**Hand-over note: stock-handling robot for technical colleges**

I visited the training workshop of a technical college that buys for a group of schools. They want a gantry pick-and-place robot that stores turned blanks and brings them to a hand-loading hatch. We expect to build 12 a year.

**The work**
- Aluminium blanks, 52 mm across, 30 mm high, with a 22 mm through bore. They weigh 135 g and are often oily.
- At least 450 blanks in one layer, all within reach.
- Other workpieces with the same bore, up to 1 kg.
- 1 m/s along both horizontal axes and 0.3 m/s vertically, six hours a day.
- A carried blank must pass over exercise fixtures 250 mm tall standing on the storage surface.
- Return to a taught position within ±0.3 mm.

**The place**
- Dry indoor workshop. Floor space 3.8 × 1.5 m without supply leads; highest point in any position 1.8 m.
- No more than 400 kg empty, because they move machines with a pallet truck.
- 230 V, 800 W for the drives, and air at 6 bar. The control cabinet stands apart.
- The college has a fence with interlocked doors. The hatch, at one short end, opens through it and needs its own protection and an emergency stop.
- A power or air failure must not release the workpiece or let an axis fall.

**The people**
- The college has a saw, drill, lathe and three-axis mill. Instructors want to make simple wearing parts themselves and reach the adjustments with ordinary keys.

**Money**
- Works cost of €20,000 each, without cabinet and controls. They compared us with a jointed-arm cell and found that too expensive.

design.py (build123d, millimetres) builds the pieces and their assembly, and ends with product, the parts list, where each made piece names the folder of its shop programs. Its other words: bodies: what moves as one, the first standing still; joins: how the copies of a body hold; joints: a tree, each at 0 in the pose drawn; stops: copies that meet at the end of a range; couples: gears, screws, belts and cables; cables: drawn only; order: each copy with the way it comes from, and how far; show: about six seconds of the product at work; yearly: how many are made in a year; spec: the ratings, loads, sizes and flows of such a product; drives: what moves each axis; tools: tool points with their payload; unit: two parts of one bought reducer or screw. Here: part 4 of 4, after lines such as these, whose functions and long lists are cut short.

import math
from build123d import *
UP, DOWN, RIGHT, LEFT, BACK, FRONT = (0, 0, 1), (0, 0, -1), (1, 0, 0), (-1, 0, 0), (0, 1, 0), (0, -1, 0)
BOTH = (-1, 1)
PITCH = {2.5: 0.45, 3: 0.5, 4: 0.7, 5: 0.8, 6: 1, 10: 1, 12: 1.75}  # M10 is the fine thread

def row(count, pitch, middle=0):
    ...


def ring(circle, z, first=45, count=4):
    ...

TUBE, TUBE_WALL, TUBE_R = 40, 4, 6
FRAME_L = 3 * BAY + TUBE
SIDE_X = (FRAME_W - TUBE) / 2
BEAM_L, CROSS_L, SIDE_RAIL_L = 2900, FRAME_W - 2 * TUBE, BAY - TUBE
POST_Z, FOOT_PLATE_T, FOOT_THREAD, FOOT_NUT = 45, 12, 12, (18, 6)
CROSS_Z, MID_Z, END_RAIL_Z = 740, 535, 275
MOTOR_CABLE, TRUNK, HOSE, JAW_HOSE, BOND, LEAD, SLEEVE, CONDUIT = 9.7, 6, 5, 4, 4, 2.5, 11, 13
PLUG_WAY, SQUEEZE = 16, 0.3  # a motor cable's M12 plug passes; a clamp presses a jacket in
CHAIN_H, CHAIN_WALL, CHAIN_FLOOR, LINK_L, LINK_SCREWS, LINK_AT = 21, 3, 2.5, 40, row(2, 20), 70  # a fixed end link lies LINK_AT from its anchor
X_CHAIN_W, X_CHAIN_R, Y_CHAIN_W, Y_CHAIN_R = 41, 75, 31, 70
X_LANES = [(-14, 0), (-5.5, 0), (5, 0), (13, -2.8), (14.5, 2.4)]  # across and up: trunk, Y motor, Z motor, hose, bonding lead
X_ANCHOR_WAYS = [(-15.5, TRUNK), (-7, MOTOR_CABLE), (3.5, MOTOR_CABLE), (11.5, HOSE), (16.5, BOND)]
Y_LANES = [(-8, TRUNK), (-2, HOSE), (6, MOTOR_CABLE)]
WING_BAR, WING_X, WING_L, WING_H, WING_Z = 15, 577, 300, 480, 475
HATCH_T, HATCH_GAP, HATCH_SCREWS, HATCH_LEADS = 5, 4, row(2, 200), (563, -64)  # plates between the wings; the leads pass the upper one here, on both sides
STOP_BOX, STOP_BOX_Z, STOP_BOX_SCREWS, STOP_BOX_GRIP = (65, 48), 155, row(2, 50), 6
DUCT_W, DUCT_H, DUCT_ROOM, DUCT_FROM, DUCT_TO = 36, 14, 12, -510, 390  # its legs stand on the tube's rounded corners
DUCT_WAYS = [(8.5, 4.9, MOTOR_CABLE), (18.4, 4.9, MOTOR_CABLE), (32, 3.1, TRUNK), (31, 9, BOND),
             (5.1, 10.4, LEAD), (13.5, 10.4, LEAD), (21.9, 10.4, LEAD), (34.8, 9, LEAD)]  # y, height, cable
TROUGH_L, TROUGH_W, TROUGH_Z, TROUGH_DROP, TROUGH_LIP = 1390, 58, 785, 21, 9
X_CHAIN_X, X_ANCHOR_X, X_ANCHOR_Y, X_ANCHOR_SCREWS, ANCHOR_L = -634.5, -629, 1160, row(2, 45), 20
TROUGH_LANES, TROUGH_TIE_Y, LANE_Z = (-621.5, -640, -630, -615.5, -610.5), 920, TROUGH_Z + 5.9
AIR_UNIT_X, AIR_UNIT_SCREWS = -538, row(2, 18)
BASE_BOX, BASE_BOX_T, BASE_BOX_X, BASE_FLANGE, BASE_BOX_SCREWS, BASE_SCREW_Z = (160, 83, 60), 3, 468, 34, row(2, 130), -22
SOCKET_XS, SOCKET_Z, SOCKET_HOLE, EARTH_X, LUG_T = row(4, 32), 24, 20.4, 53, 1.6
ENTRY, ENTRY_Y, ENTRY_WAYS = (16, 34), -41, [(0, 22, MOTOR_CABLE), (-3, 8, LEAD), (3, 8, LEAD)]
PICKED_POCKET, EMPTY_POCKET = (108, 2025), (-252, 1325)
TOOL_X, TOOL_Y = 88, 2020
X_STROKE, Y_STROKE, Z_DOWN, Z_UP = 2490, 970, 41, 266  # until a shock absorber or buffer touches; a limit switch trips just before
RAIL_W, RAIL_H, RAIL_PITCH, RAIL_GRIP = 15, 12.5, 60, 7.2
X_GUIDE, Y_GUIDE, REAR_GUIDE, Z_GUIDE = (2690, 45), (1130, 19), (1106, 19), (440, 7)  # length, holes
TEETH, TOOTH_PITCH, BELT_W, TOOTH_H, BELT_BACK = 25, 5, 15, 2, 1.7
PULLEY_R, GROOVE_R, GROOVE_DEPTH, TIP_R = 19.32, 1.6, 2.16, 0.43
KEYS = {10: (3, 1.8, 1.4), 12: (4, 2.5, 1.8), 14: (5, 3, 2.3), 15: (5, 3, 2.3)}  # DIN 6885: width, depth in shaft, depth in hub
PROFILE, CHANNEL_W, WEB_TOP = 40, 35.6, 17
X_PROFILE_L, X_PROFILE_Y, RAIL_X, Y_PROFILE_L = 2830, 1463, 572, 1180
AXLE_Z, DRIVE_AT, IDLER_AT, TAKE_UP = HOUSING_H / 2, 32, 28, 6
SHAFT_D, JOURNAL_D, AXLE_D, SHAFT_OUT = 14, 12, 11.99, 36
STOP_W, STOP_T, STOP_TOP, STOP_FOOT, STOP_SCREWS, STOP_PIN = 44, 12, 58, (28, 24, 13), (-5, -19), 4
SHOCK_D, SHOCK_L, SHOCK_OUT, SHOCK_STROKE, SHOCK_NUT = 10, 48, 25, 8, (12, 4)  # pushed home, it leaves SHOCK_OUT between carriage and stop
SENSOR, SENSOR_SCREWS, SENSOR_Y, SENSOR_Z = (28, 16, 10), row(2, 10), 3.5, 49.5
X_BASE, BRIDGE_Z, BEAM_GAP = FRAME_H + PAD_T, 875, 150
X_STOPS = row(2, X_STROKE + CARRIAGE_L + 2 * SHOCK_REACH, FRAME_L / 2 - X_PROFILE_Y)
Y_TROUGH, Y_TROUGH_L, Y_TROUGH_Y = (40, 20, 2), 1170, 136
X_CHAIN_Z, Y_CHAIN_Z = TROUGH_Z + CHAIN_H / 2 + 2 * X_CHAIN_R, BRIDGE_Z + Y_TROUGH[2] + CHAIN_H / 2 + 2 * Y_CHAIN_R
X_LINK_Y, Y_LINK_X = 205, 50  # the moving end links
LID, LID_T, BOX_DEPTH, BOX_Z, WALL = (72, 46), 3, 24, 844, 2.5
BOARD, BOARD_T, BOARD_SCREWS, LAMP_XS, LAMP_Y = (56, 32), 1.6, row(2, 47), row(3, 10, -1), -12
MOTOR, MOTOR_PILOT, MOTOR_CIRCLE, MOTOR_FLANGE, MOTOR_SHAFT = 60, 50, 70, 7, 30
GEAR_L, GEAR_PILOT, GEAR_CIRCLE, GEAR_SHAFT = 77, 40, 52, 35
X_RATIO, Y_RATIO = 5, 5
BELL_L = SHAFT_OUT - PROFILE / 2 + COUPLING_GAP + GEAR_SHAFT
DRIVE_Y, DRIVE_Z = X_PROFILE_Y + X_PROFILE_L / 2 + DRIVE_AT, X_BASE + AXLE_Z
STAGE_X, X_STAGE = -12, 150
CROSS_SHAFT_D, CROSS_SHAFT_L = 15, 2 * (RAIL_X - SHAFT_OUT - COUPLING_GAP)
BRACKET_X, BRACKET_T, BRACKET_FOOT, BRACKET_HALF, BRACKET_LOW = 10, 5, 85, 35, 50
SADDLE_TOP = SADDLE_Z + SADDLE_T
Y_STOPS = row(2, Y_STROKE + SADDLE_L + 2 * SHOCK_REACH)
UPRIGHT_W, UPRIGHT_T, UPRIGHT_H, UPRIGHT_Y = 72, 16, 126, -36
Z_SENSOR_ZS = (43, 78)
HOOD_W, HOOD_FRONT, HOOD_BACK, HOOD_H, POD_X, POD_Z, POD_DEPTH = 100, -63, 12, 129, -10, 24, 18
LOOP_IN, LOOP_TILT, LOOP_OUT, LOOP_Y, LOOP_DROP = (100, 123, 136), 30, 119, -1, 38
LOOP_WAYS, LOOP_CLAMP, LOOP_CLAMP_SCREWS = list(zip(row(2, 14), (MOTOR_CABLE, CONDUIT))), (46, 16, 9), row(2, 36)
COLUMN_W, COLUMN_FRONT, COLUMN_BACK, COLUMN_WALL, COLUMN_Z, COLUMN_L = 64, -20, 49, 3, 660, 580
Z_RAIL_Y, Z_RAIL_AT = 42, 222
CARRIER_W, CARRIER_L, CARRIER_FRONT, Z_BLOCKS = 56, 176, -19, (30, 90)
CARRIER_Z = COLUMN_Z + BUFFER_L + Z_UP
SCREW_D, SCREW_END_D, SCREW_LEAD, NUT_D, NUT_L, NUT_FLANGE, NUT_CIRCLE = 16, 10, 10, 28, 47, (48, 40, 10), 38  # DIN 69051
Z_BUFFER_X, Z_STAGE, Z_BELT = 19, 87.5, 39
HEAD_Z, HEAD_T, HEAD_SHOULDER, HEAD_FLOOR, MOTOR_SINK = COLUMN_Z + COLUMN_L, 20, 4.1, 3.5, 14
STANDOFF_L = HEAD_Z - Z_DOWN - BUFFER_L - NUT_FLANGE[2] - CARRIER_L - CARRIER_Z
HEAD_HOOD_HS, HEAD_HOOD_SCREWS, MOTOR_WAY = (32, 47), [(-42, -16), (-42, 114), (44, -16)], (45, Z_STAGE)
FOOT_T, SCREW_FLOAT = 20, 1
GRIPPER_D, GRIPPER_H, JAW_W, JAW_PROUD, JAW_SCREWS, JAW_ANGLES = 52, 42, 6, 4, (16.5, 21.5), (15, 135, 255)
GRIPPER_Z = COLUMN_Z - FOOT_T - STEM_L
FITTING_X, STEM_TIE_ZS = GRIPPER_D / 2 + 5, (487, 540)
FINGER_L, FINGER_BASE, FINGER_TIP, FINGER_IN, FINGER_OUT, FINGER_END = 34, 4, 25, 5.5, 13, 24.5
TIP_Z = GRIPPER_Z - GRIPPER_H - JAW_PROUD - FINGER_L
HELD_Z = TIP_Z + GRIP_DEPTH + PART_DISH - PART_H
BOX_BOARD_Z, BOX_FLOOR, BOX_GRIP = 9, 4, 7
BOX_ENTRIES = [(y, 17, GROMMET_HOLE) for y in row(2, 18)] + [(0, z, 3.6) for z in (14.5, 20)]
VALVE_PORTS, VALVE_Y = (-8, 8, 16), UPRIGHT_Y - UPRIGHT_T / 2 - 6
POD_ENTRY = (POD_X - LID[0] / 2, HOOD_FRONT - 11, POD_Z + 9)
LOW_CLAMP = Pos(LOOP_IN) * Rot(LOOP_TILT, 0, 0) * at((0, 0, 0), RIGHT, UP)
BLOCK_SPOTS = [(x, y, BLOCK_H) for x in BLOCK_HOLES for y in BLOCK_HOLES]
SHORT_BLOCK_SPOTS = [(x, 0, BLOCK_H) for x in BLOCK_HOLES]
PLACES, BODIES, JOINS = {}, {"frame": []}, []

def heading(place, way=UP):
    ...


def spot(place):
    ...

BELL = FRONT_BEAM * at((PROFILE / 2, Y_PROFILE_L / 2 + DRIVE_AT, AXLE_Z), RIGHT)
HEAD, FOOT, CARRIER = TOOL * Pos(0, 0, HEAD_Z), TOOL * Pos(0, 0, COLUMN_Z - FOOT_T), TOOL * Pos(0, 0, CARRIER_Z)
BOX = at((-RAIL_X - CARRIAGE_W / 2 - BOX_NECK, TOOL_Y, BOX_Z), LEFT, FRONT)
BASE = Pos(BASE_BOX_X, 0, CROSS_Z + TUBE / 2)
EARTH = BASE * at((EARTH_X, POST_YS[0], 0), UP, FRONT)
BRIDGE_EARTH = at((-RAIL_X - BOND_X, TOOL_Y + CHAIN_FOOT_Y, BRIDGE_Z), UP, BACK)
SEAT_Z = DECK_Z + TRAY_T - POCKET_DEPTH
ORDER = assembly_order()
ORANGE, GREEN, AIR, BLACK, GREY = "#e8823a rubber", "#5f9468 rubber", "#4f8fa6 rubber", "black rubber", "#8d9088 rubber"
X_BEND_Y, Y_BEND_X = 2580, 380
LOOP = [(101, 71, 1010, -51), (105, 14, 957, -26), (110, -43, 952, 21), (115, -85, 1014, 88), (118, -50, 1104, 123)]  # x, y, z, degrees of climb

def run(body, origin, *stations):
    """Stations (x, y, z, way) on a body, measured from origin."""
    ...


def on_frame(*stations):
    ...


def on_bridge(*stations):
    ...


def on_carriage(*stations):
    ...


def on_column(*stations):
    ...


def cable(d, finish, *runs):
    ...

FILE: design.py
def backward(stations):
    return [[body, point, [-v + 0.0 for v in way]] for body, point, way in reversed(stations)]


X_LEADS, Y_LEADS = ([middle + face + s * (SENSOR_Y + 5) for s, face in zip(BOTH, stops)] for middle, stops in ((X_PROFILE_Y, X_STOPS), (0, Y_STOPS)))
X_LEAD_X, Y_LEAD_Y = -RAIL_X - (STOP_W + SENSOR[2]) / 2, (BEAM_GAP + STOP_W + SENSOR[2]) / 2
BOX_X = BOX.position.X


def from_socket(k, x=0, z=0):
    return run("frame", spot(BASE), (SOCKET_XS[k] + x, 10 - BASE_BOX[1], SOCKET_Z + z, BACK))


def through_entry(way):
    y, z, _ = ENTRY_WAYS[way]
    return run("frame", spot(BASE), *[(BASE_BOX[0] / 2 + x, ENTRY_Y + y, z, RIGHT) for x in (-1.5, 1)])


def through_duct(way):
    y, z, _ = DUCT_WAYS[way]
    return run("frame", (0, 0, CROSS_Z + TUBE / 2), (DUCT_TO - 1, y, z, LEFT), (DUCT_FROM, y, z, LEFT))


def lead_to_duct(way, x, z):
    return from_socket(2, x, z) + on_frame((436, DUCT_WAYS[way][0], 774, (-1, 0, -0.15))) + through_duct(way)


def round_corner(lane, before):
    """Round the left beam's end, and along the trough."""
    x, (u, v) = TROUGH_LANES[lane], (-596, 6)
    return on_frame(before, (u, v + x - u, before[2] + 3, (-1, 0, 0.1)), (x, v + 2, LANE_Z - 12, (0, 1, 0.2)), (x, 105, LANE_Z, BACK), (x, TROUGH_TIE_Y, LANE_Z, BACK))


def chain_section(width):
    heights = row(CHAIN_H // CHAIN_WALL, CHAIN_WALL)
    return [(x, z) for x in row(2, width - CHAIN_WALL) for z in heights] + [(x, heights[-1]) for x in row(width // CHAIN_WALL - 1, CHAIN_WALL)]


def x_chain(across, up):
    x, r, middle = X_CHAIN_X + across, X_CHAIN_R - up, X_CHAIN_Z - X_CHAIN_R
    return (on_frame((x, X_ANCHOR_Y + LINK_AT + LINK_L / 2, middle - r, BACK), (x, X_BEND_Y, middle - r, BACK), (x, X_BEND_Y + r, middle, UP))
            + on_bridge((x, X_BEND_Y - TOOL_Y, middle + r, FRONT), (x, X_LINK_Y + LINK_L / 2, middle + r, FRONT)))


def to_bridge(lane):
    (x, d), (across, up) = X_ANCHOR_WAYS[lane], X_LANES[lane]
    return (on_frame(*[(X_ANCHOR_X + x, y, TROUGH_Z + (d - SQUEEZE) / 2, BACK) for y in row(2, ANCHOR_L, X_ANCHOR_Y)],
                     (X_CHAIN_X + across, X_ANCHOR_Y + LINK_AT - LINK_L / 2, TROUGH_Z + CHAIN_H / 2 + up, BACK))
            + x_chain(across, up) + on_bridge((X_CHAIN_X + across, X_LINK_Y - LINK_L / 2 - 4, X_CHAIN_Z - up, FRONT)))


def y_chain(across, up=0):
    y, r, middle = Y_TROUGH_Y + across, Y_CHAIN_R - up, Y_CHAIN_Z - Y_CHAIN_R
    return (on_bridge((LINK_AT + LINK_L / 2, y, middle - r, RIGHT), (Y_BEND_X, y, middle - r, RIGHT), (Y_BEND_X + r, y, middle, UP))
            + on_carriage((Y_BEND_X - TOOL_X, y, middle + r, LEFT), (Y_LINK_X + LINK_L / 2, y, middle + r, LEFT)))


def to_carriage(lane):
    across, d = Y_LANES[lane]
    y, floor = Y_TROUGH_Y + across, BRIDGE_Z + Y_TROUGH[2]
    return (on_bridge((-300, y, floor + d / 2, RIGHT), *[(x, y, floor + (d - SQUEEZE) / 2, RIGHT) for x in row(2, ANCHOR_L)], (LINK_AT - LINK_L / 2, y, floor + CHAIN_H / 2, RIGHT))
            + y_chain(across) + on_carriage((Y_LINK_X - LINK_L / 2 - 4, y, Y_CHAIN_Z, LEFT)))

def z_loop(way, aside=0, inward=0, short=0):
    """It hangs forward from the carriage's clamp, 490 long, and bends to no less than a radius of 50 over the whole stroke."""
    inward += LOOP_WAYS[way][0]
    low, off = Pos(0, 0, SADDLE_TOP) * LOW_CLAMP, inward - LOOP_WAYS[0][0]
    bight = [Pos(x + aside, y, z) * Rot(-climb, 0, 0) for x, y, z, climb in LOOP]
    return (on_carriage(*[(*spot(low * Pos(inward, y, aside)), heading(low, BACK)) for y in row(2, LOOP_CLAMP[1], short)],
                        *[(*spot(place * Pos(0, 0, off)), heading(place, (0.05, -1, 0))) for place in bight])
            + on_column(*[(LOOP_OUT + aside, LOOP_Y + inward, HEAD_Z + z, UP) for z in (-LOOP_DROP - short, HEAD_FLOOR)]))


def behind_column():
    """From the Y chain round to the loop's lower clamp."""
    return on_carriage((-6, 174, 1036, (0, 1, 0.3)), (26, 206, 1054, (1, 0, 0.35)), (100, 150, 1074, (0, -1, -0.3)))


def beside_column(aside, rise):
    """Back along the inside of the hood, then up and round into the conduit."""
    return on_carriage((42 - aside, -35, 1028 + rise, BACK), (42 - aside, 14, 1028 + rise, BACK), (58 - aside, 126, 1076 + rise, (0.1, 1, 0.6)),
                       (79, 146 + aside, 1088 + rise, RIGHT)) + z_loop(1, aside, rise)


def down_column(x, y):
    return on_column((x, y, HEAD_Z + HEAD_T, DOWN), (x, y, COLUMN_Z - FOOT_T, DOWN))


def from_box(entry):
    """From a plug of the bridge's board, out through the box's rear wall."""
    up, out, _ = BOX_ENTRIES[entry]
    return on_bridge((BOX_X - BOX_BOARD_Z - BOARD_T, 32 - 2 * out, BOX_Z + up, (-0.6, 1, 0)), (BOX_X - out, 22, BOX_Z + up, BACK), (BOX_X - out, 40, BOX_Z + up, BACK))


def under_y_motor(y):
    return on_bridge((-611, y, 864.6, (1, 0, 1)), (-593, y, 880.5, (1, 0, 0.55)), (-572, y, 885, RIGHT))


def from_pod(x):
    """From a plug of the carriage's board, under its edge and back through the hood's front."""
    return on_carriage((x, HOOD_FRONT - 5, SADDLE_TOP + 6.6, BACK), (x, HOOD_FRONT + 2, SADDLE_TOP + 6.6, BACK))


def along_wing(x, z, end):
    return on_frame((x, HATCH_LEADS[1], WING_Z + (WING_H + HATCH_T) / 2, (0, -0.6, -1)), (x, -90, z, FRONT), (x, end, z, FRONT))


# Supply, from the cabinet through the four sockets of the base box:
#   325 V DC link of three 230 V servo drives with safe stop 1 and safe torque off; 24 V DC, 2 A, for signals; air at 6 bar. Isolator and breakers are in the cabinet.
#   Earth: a 10 mm2 conductor of its own from the cabinet to the M6 point under the base box, which bonds box, socket shells and frame;
#     4 mm2 from the frame through the X chain to the bridge. Each motor cable has an earth core to its motor's case.
#   Motor cables: screened one-cable type for chains, 4 x 0.38 mm2 with a brake pair and a data pair, 9.7 across, least moving radius 38;
#     each has its socket moulded on at the base and an M12 plug at the motor, and is laid into open ways or led through holes that pass the plug.
#   X motor, 2.8 A, limited to 4.3 A peak, its encoder and brake: X drive, socket 4, inside the right beam.
#   Y motor, 1.6 A, 4.8 A peak, its encoder and brake: Y drive, socket 1, through the X chain.
#   Z motor, 1.6 A, 4.8 A peak, its encoder and brake: Z drive, socket 2, through both chains and the loop.
#   The brakes are spring-applied; each takes 24 V, 0.3 A from its drive's brake output.
#   Stop button and light curtain: two channels each to the safety relay, socket 3. The relay makes a stop of category 1: X and Y brake at peak force
#     (from 1 m/s, the 28 kg bridge in 63 ms and 32 mm), Z on a ramp of 6 m/s2 (50 ms), and after 0.1 s their torque is cut and the brakes close.
#     The cabinet's 24 V is buffered, so that this stop also runs if the mains fail. Without 24 V, the brakes alone stop all axes.
#   The curtain guards only the hatch under the near cross member. The machine stands in the plant's fence, whose door switches and further stop buttons go to the same relay.
#   X limit switches and pressure switch: controller inputs, socket 3. Y limit switches: the bridge's board.
#     Z limit switches, jaw switch and valve (24 V, 40 mA): the carriage's board. Both boards hang on the green trunk, socket 3.
#   The controller slows each axis before its end. Should that fail, the shock absorbers meet full speed and peak force: 8.8 to 11.4 J each on X, 9.7 J on Y.
CABLES = [
    # X motor
    cable(MOTOR_CABLE, ORANGE, from_socket(3), through_entry(0), on_frame((SIDE_X, -10, 780, BACK), (SIDE_X, BEAM_L + 5, 780, BACK),
                                                                          (530, 2950, 760, (-1, 0, -0.5)), (290, 2950, 680, LEFT), (218, 2950, 680, LEFT))),
    # Y motor
    cable(MOTOR_CABLE, ORANGE, from_socket(0), on_frame((420, -22.5, 767, (0, 1, -0.15))), through_duct(0), round_corner(1, (-538, -9, 765, (-1, -2, 0))), to_bridge(1),
          on_bridge((-640, 146, 946, FRONT), (-655, 114, 918, (-0.5, 0, -1)), (-667, 150, 892, (0.1, 1, 0.2)), (-665, 165, 896, (0.1, 1, 0.2)))),
    # Z motor
    cable(MOTOR_CABLE, ORANGE, from_socket(1), on_frame((452, -19, 766, BACK), (412, 18.4, 764.9, LEFT)), through_duct(1), round_corner(2, (-547, -4, 765, (-1, -2, 0))), to_bridge(2),
          on_bridge((-594, 142, 941, (1, 0, -0.35)), (-530, 142, 896, (1, 0, -0.6)), (-470, 142, 882, RIGHT)), to_carriage(2), behind_column(), z_loop(0),
          on_column((99, 18, 1279, (-0.6, 0.8, 0)), (65, 62, 1279, (-0.6, 0.8, 0)), (*MOTOR_WAY, 1246, DOWN), (*MOTOR_WAY, 1175, DOWN))),
    # Signal trunk to the bridge's board, and on to the carriage's
    cable(TRUNK, GREEN, from_socket(2), on_frame((484, -20, 764, BACK), (432, 32, 763.1, LEFT)), through_duct(2), round_corner(0, (-555, 0, 764, (-1, -2, 0))),
          on_frame((-624, 1000, 800, (-0.15, 1, 0)), (-643, 1090, 799, (-0.15, 1, -0.05))), to_bridge(0),
          on_bridge((-672, 128, 927, (-0.4, -0.8, -0.7)), (-676, 96, 880, (0.3, -0.6, -1))), backward(from_box(1))),
    cable(TRUNK, GREY, from_box(0), on_bridge((-648, 100, 835, (0.3, 1, 0))), under_y_motor(129), to_carriage(0),
          on_carriage((-24, 116, 1018, (-1, -0.6, -0.2)), (-55, 50, 1018, (0, -1, 0.15)), (-55, -20, 1024, (0, -1, -0.1)), (-70, -66, 989, (0, -0.4, -1)),
                      *[(POD_ENTRY[0] + x, POD_ENTRY[1], SADDLE_TOP + POD_ENTRY[2], RIGHT) for x in (-2, 4)], (-15, HOOD_FRONT - 3 - BOARD_T, SADDLE_TOP + POD_ENTRY[2], (1, 0.6, 0)))),
    # Air: supply hose, service unit to valve, valve to gripper
    cable(HOSE, GREY, on_frame((-850, -11, 838, (1, 0, -0.65)), (-719, -11, 766, (1, 0, -0.4)), (-615, -11, 738, (1, 0, -0.1)), (AIR_UNIT_X - 29, -11, CROSS_Z - 4, RIGHT))),
    cable(HOSE, AIR, on_frame((AIR_UNIT_X + 29, -11, CROSS_Z - 4, RIGHT), (-489, -11, 756, UP)), round_corner(3, (-509, -13, 776, LEFT)), to_bridge(3),
          on_bridge((-594, 151, 945, (1, 0, -0.4)), (-530, 150, 902, (1, 0, -0.5)), (-440, 142, 890, (1, -0.15, 0)), (-370, 134, 885, (1, 0, -0.1))), to_carriage(1),
          on_carriage((-42, 70, 1028, FRONT), (-42, -35, 1028, FRONT), (-25, -52, 1028, RIGHT), (VALVE_PORTS[0], VALVE_Y, 1011, DOWN), (VALVE_PORTS[0], VALVE_Y, 1002, DOWN))),
    *[cable(JAW_HOSE, "#dfe6ea rubber", on_carriage((x, VALVE_Y, 1002, UP), (x, VALVE_Y, 1012, UP), (29, VALVE_Y, 1028 - 2.2 * s, (1, 0.1, 0))),
            beside_column(0, -2.2 * s), on_column((102, 6 - 2.2 * s, 1260, (-1, 0, 0.1)), (45, 30 - 2.2 * s, 1276, (-1, 0.3, 0))), down_column(24, 33.5 - 2.2 * s),
            on_column((16.1, -2.1 * s, 570, DOWN), (16.1, -2.1 * s, 480, DOWN), (FITTING_X, -5 * s, GRIPPER_Z - 2, DOWN))) for s, x in zip(BOTH, VALVE_PORTS[1:])],
    # Bonding lead from the frame to the bridge
    cable(BOND, "#7f9a3c rubber", run("frame", spot(EARTH), (-13.5, 0, 2.6, LEFT)), on_frame((468, 31, 769, LEFT)), through_duct(3),
          round_corner(4, (-552, 0, 772, (-1, -0.9, 0))), to_bridge(4), on_bridge((-596, 155, 938, (1, 0, -0.4)), (-556, 156, 916, (1, 0.1, -0.3)), (-502, 167, 893, (0, 0.2, -1))),
          run("bridge", spot(BRIDGE_EARTH), (13.5, 0, 2.6, LEFT))),
    # Pressure switch, X limit switches, light curtain and stop button
    cable(LEAD, BLACK, lead_to_duct(4, -6, 0), on_frame((-522, -6, 771.5, (0, -1, 0)), (-517, -17, 760, (0.4, 0.3, -1)), (AIR_UNIT_X + 23.5, -11, CROSS_Z + 10, (0, 0.5, -1)))),
    cable(LEAD, BLACK, lead_to_duct(7, 4, 5), on_frame((-542, 16, 778, (-0.4, -1, 0.3)), (-570, -7, 786, (-1, 0, 0.1)), (-596, -7, 792, (-1, 0, 0.4)), (-607, 9, 810, (0, 0.6, 1)), (-601, 28, 846, (0.1, 1, 1)),
                                                       (X_LEAD_X, X_LEADS[0], X_BASE + SENSOR_Z, BACK))),
    cable(LEAD, BLACK, lead_to_duct(6, 0, 7), on_frame((-540, 8, 777, (-0.6, -1, 0.3)), (-566, -7, 781, LEFT), (-594, -7, 783, (-1, 0, 0.2)), (-604, 4, 787, BACK), (-601.4, 105, 787, BACK), (-601.4, 2760, 787, BACK),
                                                       (-603, 2798, 822, (0, 1, 1)), (-600, 2820, 843, UP), (X_LEAD_X, X_LEADS[1], X_BASE + SENSOR_Z, FRONT))),
    cable(LEAD, GREY, lead_to_duct(5, -4, 5), on_frame((-530, -6, 782, (-0.3, -1, 0.1)), (-552, -50, 750, (-0.3, -0.3, -1))), along_wing(-565, 702, WING_BAR - WING_L)),
    cable(LEAD, GREY, from_socket(2, 6, 1), on_frame((510, -38, 769, RIGHT)), through_entry(2), on_frame((566, -48, 745, (0, -0.4, -1))), along_wing(565, 702, WING_BAR - WING_L)),
    cable(LEAD, BLACK, from_socket(2, 6, -4), on_frame((512, -44, 768, RIGHT)), through_entry(1), on_frame((562, -52, 745, (0, -0.4, -1))), along_wing(561, 702, -220),
          on_frame((550, -WING_L, WING_Z + STOP_BOX_Z + 20, FRONT))),
    # Y limit switches
    cable(LEAD, BLACK, from_box(3), on_bridge((-656, 99, 900, UP), (-624, Y_LEAD_Y, 935, RIGHT), (Y_LEADS[0], Y_LEAD_Y, BRIDGE_Z + SENSOR_Z, RIGHT))),
    cable(LEAD, BLACK, from_box(2), on_bridge((-644, 95, 843, (0.3, 1, 0))), under_y_motor(122), on_bridge((-510, 121, 898, (1, -0.1, 0.1)), (-480, 108, 897, (1, -0.5, -0.15)), (-450, 98.5, 888.3, (1, -0.15, 0)),
          (-410, 93.6, 888.3, RIGHT), (410, 93.6, 888.3, RIGHT), (450, 98.5, 888.3, (1, 0.1, 0)), (480, Y_LEAD_Y, 896, RIGHT),
          (Y_LEADS[1], Y_LEAD_Y, 898, RIGHT), (Y_LEADS[1] + 13, Y_LEAD_Y, 911, UP), (Y_LEADS[1], Y_LEAD_Y, BRIDGE_Z + SENSOR_Z, LEFT))),
    # Z limit switches, valve and jaw switch
    *[cable(LEAD, BLACK, from_pod(x), on_carriage((x - 3, -51, 948, (-0.3, 0, 1)), (-42, -53, SADDLE_TOP + z - 12, UP), (-41, UPRIGHT_Y - 5, SADDLE_TOP + z, BACK)))
      for x, z in zip((-34, -30), Z_SENSOR_ZS)],
    cable(LEAD, BLACK, from_pod(-4), on_carriage((-4, VALVE_Y, 950, UP), (-4, VALVE_Y, 972, UP))),
    cable(LEAD, BLACK, from_pod(12), on_carriage((24, VALVE_Y, 940, (1, 0, 0.1)), (45.5, VALVE_Y, 960, UP), (45.5, VALVE_Y, 1010, UP)), beside_column(-3.5, 0),
          on_column((104, 6, 1254.5, LEFT), (42, 6, 1261.6, (-1, 0.2, 0)), (19, 19.5, 1261.6, (-1, 0.8, 0)),  # it lies on the head plate, under the belt
                    (-15.5, 33.5, 1263.5, LEFT), (-24, 33.5, 1255, DOWN)), down_column(-24, 33.5)[1:],
          on_column((-15.4, 0, 570, DOWN), (-15.4, 0, 480, DOWN), (-GRIPPER_D / 2 - 2, 0, GRIPPER_Z - 4, DOWN))),
    # The Z motor cable's chafing sleeves, which end short of its clamps, and the hoses' conduit
    cable(SLEEVE, BLACK, to_carriage(2)[-1:], behind_column()),
    cable(SLEEVE, BLACK, z_loop(0, short=3)[1:-1]),
    cable(CONDUIT, BLACK, z_loop(1)),
    *[cable(CHAIN_WALL, "black plastic", chain(across, up)) for chain, width in ((x_chain, X_CHAIN_W), (y_chain, Y_CHAIN_W))
      for across, up in chain_section(width)],
]


# Parts list

def made(names, material, finish, folder=None):
    return {n: {"folder": folder or n.lower().replace(" ", "_"), "material": material, "finish": finish} for n in names.split(", ")}


def bought(name, finish, grams, material="steel", **more):
    return {"bought": name, "finish": finish, "material": material, "grams": grams, **more}


def threads(spots, way, d, depth, male=False, pitch=None):
    return [{"male": male, "d": d, "pitch": pitch or PITCH[d], "from": list(p), "to": [a - depth * b for a, b in zip(p, way)]} for p in spots]


def servo(letter, name, grams):
    return {f"{letter} motor": bought(name, "#b9bdbd paint", grams - 85, "aluminium"), f"{letter} motor shaft": bought(name, "steel", 85)}


def planetary(letter, ratio):
    name = f"planetary gearbox size 60, {ratio}:1, with clamp hub"
    taps = threads(ring(GEAR_CIRCLE, 0, 0), UP, 5, 10) + threads(ring(MOTOR_CIRCLE, -GEAR_L), DOWN, 5, 12)
    return {f"{letter} gearbox": bought(name, "blackened steel", 700, threads=taps),
            f"{letter} gearbox output": bought(name, "steel", 115), f"{letter} gearbox input": bought(name, "steel", 80)}


BLUE, ALU, ORIGIN = "#1d55a6 paint", "aluminium 6061-T6", [(0, 0, 0)]
GUIDE, BALL_SCREW, GRIPPER = "profile rail linear guide size 15, lubricated for life", "ball screw 16 x 10 with flange nut, ends machined", "three-jaw gripper 52 with air cylinder 32, 6 bar, and jaw switch"
STANDARDS = {"Screw": "ISO4762", "Button screw": "ISO7380", "Sunk screw": "ISO10642", "Tapping screw": "TAPPING"}
PIECES = {
    **made("Left beam, Right beam, Post, Front post, Side rail, Low cross member, Near cross member, Far cross member, Tray bearer, "
           "Side gusset, Near gusset, Far gusset, Foot plate, Rail pad, Hanger, Post lug, Drive bracket", "mild steel S235", BLUE),
    **made("End panel, Middle panel", "steel DC01", "#70747c paint"),
    **made("Left panel", "steel DC01", "#34383b paint", "side_panel"),
    **made("Right panel", "steel DC01", "#92989e paint"),
    **made("Mesh panel", "steel DC01", "#7d8584 paint"),
    **made("Apron", "steel DC01", "#54443a paint"),
    **made("X trough, Base box, Base lid", "galvanised steel DX51D", "zinc steel"),
    **made("Tray", "phenolic laminate", "#45423a plastic"),
    **made("Wing pane", "acrylic", "clear"),
    **made("Hatch roof, Hatch floor", ALU, "#34383b paint"),
    **made("X profile, Y profile, Y trough, Duct, Mesh strip", "aluminium 6063-T6", "aluminium"),
    **made("Column, Lower panel rib, Upper panel rib", "aluminium 6063-T6", "black anodised"),
    **made("Drive housing, Idler housing, Idler spacer, Toe clamp, Stop, Belt clamp, "
           "Bell, Saddle, Upright, Retainer, Stem, Column cover", ALU, "aluminium"),
    **made("X carriage, Bridge plate, Nut carrier, Column foot", ALU, "black anodised"),
    **made("Head plate", ALU, "#4a211d paint"),
    **made("Drive shaft, Idler axle", "steel C45", "blackened steel"),
    **made("Finger", "steel 42CrMo4+QT", "blackened steel"),
    **made("Wing stile, Wing rail", "stainless steel 304", "stainless steel"),
    **made("Cross shaft, Tray pin", "stainless steel 303", "stainless steel"),
    **made("Switch cam, Switch flag", "mild steel S235", "blackened steel"),
    **made("End cap", "acetal (POM)", "white plastic"),
    **made("X anchor", "PA12", "white plastic"),
    **made("Chain hood, End guard", "PA12", "#a81c34 plastic"),
    **made("Bridge box, Belt guard, Y anchor, Chain arm", "PA12", "black plastic"),
    **made("Box lid", "PA12", "black plastic", "lid"),
    **made("Hood lid", "PA12", "#cdd6d8 plastic", "lid"),
    **made("Carriage hood", "PA12", "#cdd6d8 plastic"),
    **made("Head hood, Loop anchor, Loop clamp", "PA12", "#8d8e86 plastic"),
    **made("Distributor board", "FR4", "green plastic"),
    **{n: {"bought": f"{STANDARDS[kind]} {size}"} for n in PLACES for kind, _, size in [n.rpartition(" ")] if kind in STANDARDS and "x" in size},
    **{f"Bearing {kind} {part}": {"bought": f"BEARING {kind}"} for kind in (6900, 6901, 6001) for part in ("inner", "outer")},
    **{f"Bearing 7001 {part}": bought("angular contact bearing 7001, 12 x 28 x 8", "steel", g) for part, g in (("inner", 6), ("outer", 16))},
    **{n: bought("flange bearing UFL002 with clamp collar", "steel", g) for n, g in (("Flange bearing", 65), ("Flange bearing insert", 25))},
    "Screw M5x14": {"bought": "ISO4762 M5x14", "finish": "zinc steel"},
    "Sunk screw M3x12": {"bought": "ISO10642 M3x12", "finish": "zinc steel"},
    "Duct spacer": bought("spacer sleeve 3.2 x 5 x 12", "zinc steel", 1),
    "Grommet": bought("rubber grommet for a cable of 6", "black rubber", 0.3, "rubber"),
    "Duct grommet": bought("self-adhesive cable grip strip 15 x 6.5, sponge rubber", "black rubber", 0.3, "rubber"),
    "Earth lug": bought("earth ring lug M4 with serrated lock washer", "nickel", 2, "copper"),
    "Main earth lug": bought("earth ring lug M6 for 10 mm2, with serrated lock washer", "nickel", 4, "copper"),
    "Entry grommet": bought("slit rubber entry grommet for one cable of 9.7 and two of 2.5", "black rubber", 6, "rubber"),
    **{f"{n} chain": bought(f"energy chain with opening lids, {w - 2 * CHAIN_WALL} wide inside, radius {r}, {links} links of 30; end link", "black plastic", grams, "PA6")
       for n, w, r, links, grams in (("X", X_CHAIN_W, X_CHAIN_R, 63, 11), ("Y", Y_CHAIN_W, Y_CHAIN_R, 24, 9))},
    **{n: bought(f"toothed pulley HTD 25-5M-15 with two flanges, bore {bore} H7, keyway and M4 thread", "aluminium", 45, "aluminium", threads=threads([(PULLEY_R - GROOVE_DEPTH, 0, 0)], RIGHT, 4, PULLEY_R - GROOVE_DEPTH - bore / 2 - KEYS[bore][2]))
       for n, bore in (("Pulley", SHAFT_D), ("Shaft pulley", CROSS_SHAFT_D), ("Screw pulley", SCREW_END_D))},
    "Idler": bought("toothed idler pulley HTD 25-5M-15 with two flanges, bored for two bearings 6001", "aluminium", 25, "aluminium"),
    "Shock absorber": bought("hydraulic shock absorber M10x1, 10 J in a stroke of 8", "blackened steel", 24, threads=threads([(0, 0, SHOCK_OUT)], UP, SHOCK_D, SHOCK_L, True)),
    "Shock nut": bought("shock absorber's locknut M10x1", "blackened steel", 1.5, threads=threads(ORIGIN, DOWN, SHOCK_D, SHOCK_NUT[1])),
    "Seam washer": bought("mudguard washer 4.3 x 20 x 1.5", "zinc steel", 3.5),
    "Pull dowel": bought("dowel pin with drawing thread DIN 7979 D 5x24", "steel", 3.4),
    "Stud": {"bought": "ROD M4x25"},
    "Nut M3": {"bought": "ISO4032 M3"},
    "Nut M4": {"bought": "ISO4032 M4"},
    "Dowel 3": {"bought": "ISO2338 3x12"},
    "Set screw": {"bought": "ISO4026 M4x6"},
    "Nut M5": {"bought": "ISO7040 M5"},
    "Foot nut": {"bought": "ISO4035 M12"},
    "Dowel 5": {"bought": "ISO2338 5x16"},
    "Dowel 6": {"bought": "ISO2338 6x16"},
    "Key": bought("parallel key DIN 6885 A 5x5x14", "steel", 2.5),
    "Coupling key": bought("parallel key DIN 6885 A 4x4x10", "steel", 1.1),
    **{n: bought("cable tie 3.6 wide", f"{colour} plastic", 0.4, "PA6", flexible=True)
       for n, colour in (("X tie", "black"), ("Y tie", "black"), ("Stem tie", "white"), ("Trough tie", "white"))},
    "Screw key": bought("parallel key DIN 6885 A 3x3x12", "steel", 0.8),
    "Circlip": bought("circlip DIN 472 24", "blackened steel", 1.5, "spring steel", flexible=True),
    "Locknut": bought("bearing locknut M12x1 with locking screw", "blackened steel", 13, threads=threads(ORIGIN, DOWN, 12, 8, pitch=1)),
    "Standoff": bought("hexagon standoff M4 x 75, tapped at both ends", "zinc steel", 31, threads=threads(ORIGIN, DOWN, 4, 10) + threads([(0, 0, STANDOFF_L)], UP, 4, 10)),
    "Buffer": bought("rubber buffer 10 x 6 with M4 stud", "black rubber", 2, "rubber", threads=threads(ORIGIN, UP, 4, 8, True)),
    "Levelling foot": bought("levelling foot M12, 60 base with non-slip pad", "zinc steel", 260, threads=threads([(0, 0, 85)], UP, FOOT_THREAD, 64, True)),
    "Tube plug": bought("ribbed tube plug 40 x 40", "#8797b0 plastic", 8, "LDPE"),
    "Cable plug": bought("ribbed tube plug 40 x 40 with split cable grommet", "#8797b0 plastic", 8, "LDPE"),
    "Bearer plug": bought("ribbed tube plug 60 x 40", "#8797b0 plastic", 11, "LDPE"),
    **{f"{n} guide rail": bought(GUIDE, "steel", round(1.25 * guide[0])) for n, guide in (("X", X_GUIDE), ("Y", Y_GUIDE), ("Rear", REAR_GUIDE), ("Z", Z_GUIDE))},
    "Ball block": bought(GUIDE, "steel", 150, threads=threads(BLOCK_SPOTS, UP, 4, 6.5)),
    "Short ball block": bought(GUIDE, "steel", 90, threads=threads(SHORT_BLOCK_SPOTS, UP, 4, 6.5)),
    "X belt": bought("toothed belt HTD 5M-15, steel cord, open length, 5905 long", "#8f917f rubber", 360, "TPU"),
    "Y belt": bought("toothed belt HTD 5M-15, steel cord, open length, 2605 long", "#8f917f rubber", 160, "TPU"),
    "X stage belt": bought("toothed belt HTD 425-5M-15", "black rubber", 25, "rubber CR"),
    "Z belt": bought("toothed belt HTD 300-5M-15", "black rubber", 18, "rubber CR"),
    **servo("X", "servo motor 230 V 400 W 1.27 Nm with thermal protector, absolute encoder and 24 V brake", 1850),
    **servo("Y", "servo motor 230 V 200 W 0.64 Nm with thermal protector, absolute encoder and 24 V brake", 1400),
    **servo("Z", "servo motor 230 V 200 W 0.64 Nm with thermal protector, absolute encoder and 24 V brake", 1400),
    **planetary("X", X_RATIO),
    **planetary("Y", Y_RATIO),
    "X coupling": bought("backlash-free jaw coupling size 14, 12.5 Nm, with clamp hubs, 12 / 15", "aluminium", 50, "aluminium"),
    "Y coupling": bought("backlash-free jaw coupling size 14, 12.5 Nm, with clamp hubs, 12 / 14", "aluminium", 50, "aluminium"),
    "Ball screw": bought(BALL_SCREW, "steel", 850, threads=threads([(0, 0, 25)], UP, 12, 10, True, 1)),
    "Ball nut": bought(BALL_SCREW, "steel", 230),
    "Gripper": bought(GRIPPER, "aluminium", 220, "aluminium"),
    "Gripper jaw": bought(GRIPPER, "blackened steel", 7, threads=threads([(x, 0, -JAW_PROUD) for x in JAW_SCREWS], DOWN, 2.5, 6)),
    "Limit switch": bought("inductive sensor 28 x 16 x 10, 2 mm on steel and 0.8 on aluminium, 24 V, PNP normally closed", "white plastic", 12, "PBT-GF30"),
    "Valve": bought("5/2 double solenoid valve 24 V 1 W with non-return inlet", "aluminium", 60, "aluminium"),
    "Air unit": bought("miniature filter-regulator and lubricator, 6 bar, with pressure switch 24 V", "#e6eef2 plastic", 90, "PC"),
    "Light curtain": bought("safety light curtain bar 24 V 3 W", "aluminium", 190, "aluminium"),
    **{n: bought("emergency stop button in its housing, two NC contacts 24 V", finish, grams, "PA6")
       for n, finish, grams in (("Stop button", "red plastic", 55), ("Stop housing", "yellow plastic", 110))},
    **{f"{n} socket": bought(f"keyed panel socket M23, {rating}, IP67, moulded on its cables", "nickel", 40, "brass", threads=threads(ORIGIN, UP, 20, 10, True, 1.5))
       for n, rating in (("Motor", "9 poles, 630 V 9 A"), ("Signal", "26 poles, 24 V 2 A"))},
    "Socket nut": bought("panel nut M20x1.5", "nickel", 6, "brass", threads=threads(ORIGIN, DOWN, 20, 4, pitch=1.5)),
    "Part": bought("turned blank 52 x 30", "aluminium", 135, "aluminium", prop=True),
}


def slide(name, on, moves, place, axis, span, **more):
    return {"name": name, "type": "slide", "on": on, "moves": moves, "at": list(place), "axis": list(axis), "range": list(span), **more}


def wheel(name, on, place, axis):
    return {"name": name, "type": "hinge", "on": on, "moves": name, "at": list(place), "axis": list(axis)}


X_RANGE, Y_RANGE = row(2, X_STROKE, FRAME_L / 2 - TOOL_Y), row(2, Y_STROKE, -TOOL_X)
IDLER_Y, FRONT_Y, Y_AXLE_Z = X_PROFILE_Y - X_PROFILE_L / 2 - IDLER_AT, TOOL_Y - BEAM_GAP / 2, BRIDGE_Z + AXLE_Z
PULLEY_TURN = 360 / (TEETH * TOOTH_PITCH)  # degrees a millimetre
JAWS = [f"jaw {k + 1}" for k in range(3)]
SET_DOWN, CLEAR_Z = SEAT_Z - HELD_Z, 180

product = {
    "name": "Gantry pick-and-place robot",
    "yearly": 12,
    "pieces": PIECES,
    "bodies": BODIES,
    "joins": JOINS,  # all machine screws and set screws go in with medium thread locker
    "joints": [
        slide("x", "frame", "bridge", (-RAIL_X, TOOL_Y, X_BASE + WEB_TOP + RAIL_H / 2), BACK, X_RANGE),
        slide("y", "bridge", "carriage", (TOOL_X, FRONT_Y, BRIDGE_Z + WEB_TOP + RAIL_H / 2), RIGHT, Y_RANGE),
        slide("z", "carriage", "column", (TOOL_X, TOOL_Y + Z_RAIL_Y - RAIL_H / 2, CARRIER_Z + sum(Z_BLOCKS) / 2), UP, (-Z_DOWN, Z_UP)),
        *[slide(n, "column", n, (TOOL_X, TOOL_Y, GRIPPER_Z - GRIPPER_H), heading(Rot(0, 0, a), RIGHT), (-3, 1), after={"z": CLEAR_Z, "held part": FINGER_TIP})
          for n, a in zip(JAWS, JAW_ANGLES)],  # a part's bore stops them at 0
        slide("held part", "column", "held part", (TOOL_X, TOOL_Y, HELD_Z), DOWN, (0, CLEAR_Z - SET_DOWN), comes_out=True,
              holds_by=["Finger-1", *BODIES["held part"]], after={"z": CLEAR_Z - SET_DOWN}),
        wheel("x shaft", "frame", (0, DRIVE_Y, DRIVE_Z), RIGHT),
        wheel("x gear", "frame", (BRACKET_X, DRIVE_Y, DRIVE_Z - X_STAGE), RIGHT),
        wheel("x rotor", "frame", (BRACKET_X + GEAR_L, DRIVE_Y, DRIVE_Z - X_STAGE), RIGHT),
        wheel("left idler", "frame", (-RAIL_X, IDLER_Y, DRIVE_Z), RIGHT),
        wheel("right idler", "frame", (RAIL_X, IDLER_Y, DRIVE_Z), RIGHT),
        wheel("y shaft", "bridge", (-Y_PROFILE_L / 2 - DRIVE_AT, FRONT_Y, Y_AXLE_Z), BACK),
        wheel("y rotor", "bridge", spot(BELL * Pos(0, 0, BELL_L + GEAR_L)), BACK),
        wheel("y idler", "bridge", (Y_PROFILE_L / 2 + IDLER_AT, FRONT_Y, Y_AXLE_Z), BACK),
        wheel("z screw", "column", spot(HEAD), UP),
        wheel("z rotor", "column", spot(HEAD * Pos(0, Z_STAGE, 0)), UP),
    ],
    "stops": [
        {"joint": "x", "at": X_RANGE[0], "between": ["Shock absorber-2", "Stop-1"]},
        {"joint": "x", "at": X_RANGE[1], "between": ["Shock absorber-1", "Stop-2"]},
        {"joint": "y", "at": Y_RANGE[1], "between": ["Shock absorber-6", "Stop-5"]},
        {"joint": "y", "at": Y_RANGE[0], "between": ["Shock absorber-5", "Stop-6"]},
        {"joint": "z", "at": Z_UP, "between": ["Nut carrier-1", "Buffer-2"]},
        {"joint": "z", "at": -Z_DOWN, "between": ["Head plate-1", "Buffer-1"]},
    ],
    "couples": [
        *[{"follows": "x shaft", "drive": "x", "ratio": -PULLEY_TURN, "between": [pulley, f"Belt clamp-{k}"], "belt": belt}
          for pulley, belt, clamps in (("Pulley-1", "X belt-1", (1, 2)), ("Pulley-3", "X belt-2", (3, 4))) for k in clamps],
        {"follows": "left idler", "drive": "x shaft", "between": ["Idler-1", "Pulley-1"], "belt": "X belt-1"},
        {"follows": "right idler", "drive": "x shaft", "between": ["Idler-2", "Pulley-3"], "belt": "X belt-2"},
        {"follows": "x gear", "drive": "x shaft", "ratio": 1, "between": ["Pulley-2", "Shaft pulley-1"], "belt": "X stage belt-1"},
        {"follows": "x rotor", "drive": "x gear", "ratio": X_RATIO, "between": ["X gearbox input-1", "X gearbox output-1"], "unit": True},
        *[{"follows": "y shaft", "drive": "y", "ratio": PULLEY_TURN, "between": ["Pulley-4", f"Belt clamp-{k}"], "belt": "Y belt-1"} for k in (5, 6)],
        {"follows": "y idler", "drive": "y shaft", "between": ["Idler-3", "Pulley-4"], "belt": "Y belt-1"},
        {"follows": "y rotor", "drive": "y shaft", "ratio": Y_RATIO, "between": ["Y gearbox input-1", "Y gearbox output-1"], "unit": True},
        {"follows": "z screw", "drive": "z", "ratio": 360 / SCREW_LEAD, "between": ["Ball screw-1", "Ball nut-1"], "unit": True},
        {"follows": "z rotor", "drive": "z screw", "ratio": 1, "between": ["Pulley-5", "Screw pulley-1"], "belt": "Z belt-1"},
    ],
    "drives": [
        {"joint": "x", "by": ["X motor-1", "X motor shaft-1"], "rated": 290, "peak": 445, "speed": 1000, "brake": True},  # 1.27 Nm x 5 x 0.92 on a 19.9 radius; the drive limits the peak
        {"joint": "y", "by": ["Y motor-1", "Y motor shaft-1"], "rated": 150, "peak": 445, "speed": 1000, "brake": True},  # 0.64 Nm x 5 x 0.94 on a 19.9 radius
        {"joint": "z", "by": ["Z motor-1", "Z motor shaft-1"], "rated": 340, "peak": 1000, "speed": 300, "brake": True},  # 0.64 Nm x 0.85 on a lead of 10
        *[{"joint": n, "by": ["Gripper-1", f"Gripper jaw-{k + 1}"], "rated": 95, "peak": 95, "speed": 40} for k, n in enumerate(JAWS)],  # one piston moves all three together
    ],
    "tools": [{"on": "Gripper-1", "at": [TOOL_X, TOOL_Y, TIP_Z], "payload_kg": 1}],  # on an oily bore, 3 x 95 N x 0.1 hold 2.9 times that weight
    "cables": CABLES,
    "order": ORDER,
    "show": [
        {"move": {"z": CLEAR_Z}, "seconds": 0.7},
        {"move": {"x": EMPTY_POCKET[1] - TOOL_Y, "y": EMPTY_POCKET[0] - TOOL_X}, "seconds": 1.3},
        {"move": {"z": SET_DOWN}, "seconds": 0.9},
        {"move": dict.fromkeys(JAWS, -3), "seconds": 0.2},
        {"move": {"z": CLEAR_Z, "held part": CLEAR_Z - SET_DOWN}, "seconds": 0.9},
        {"move": {"z": SET_DOWN, "held part": 0}, "seconds": 0.9},
        {"move": dict.fromkeys(JAWS, 0), "seconds": 0.2},
        {"move": {"z": CLEAR_Z}, "seconds": 0.9},
        {"move": {"x": 0, "y": 0, "z": 0}, "seconds": 1.3},
    ],
    "spec": {
        "grams": 334000,
        "volts": 230,
        "watts": 800,
    },
}
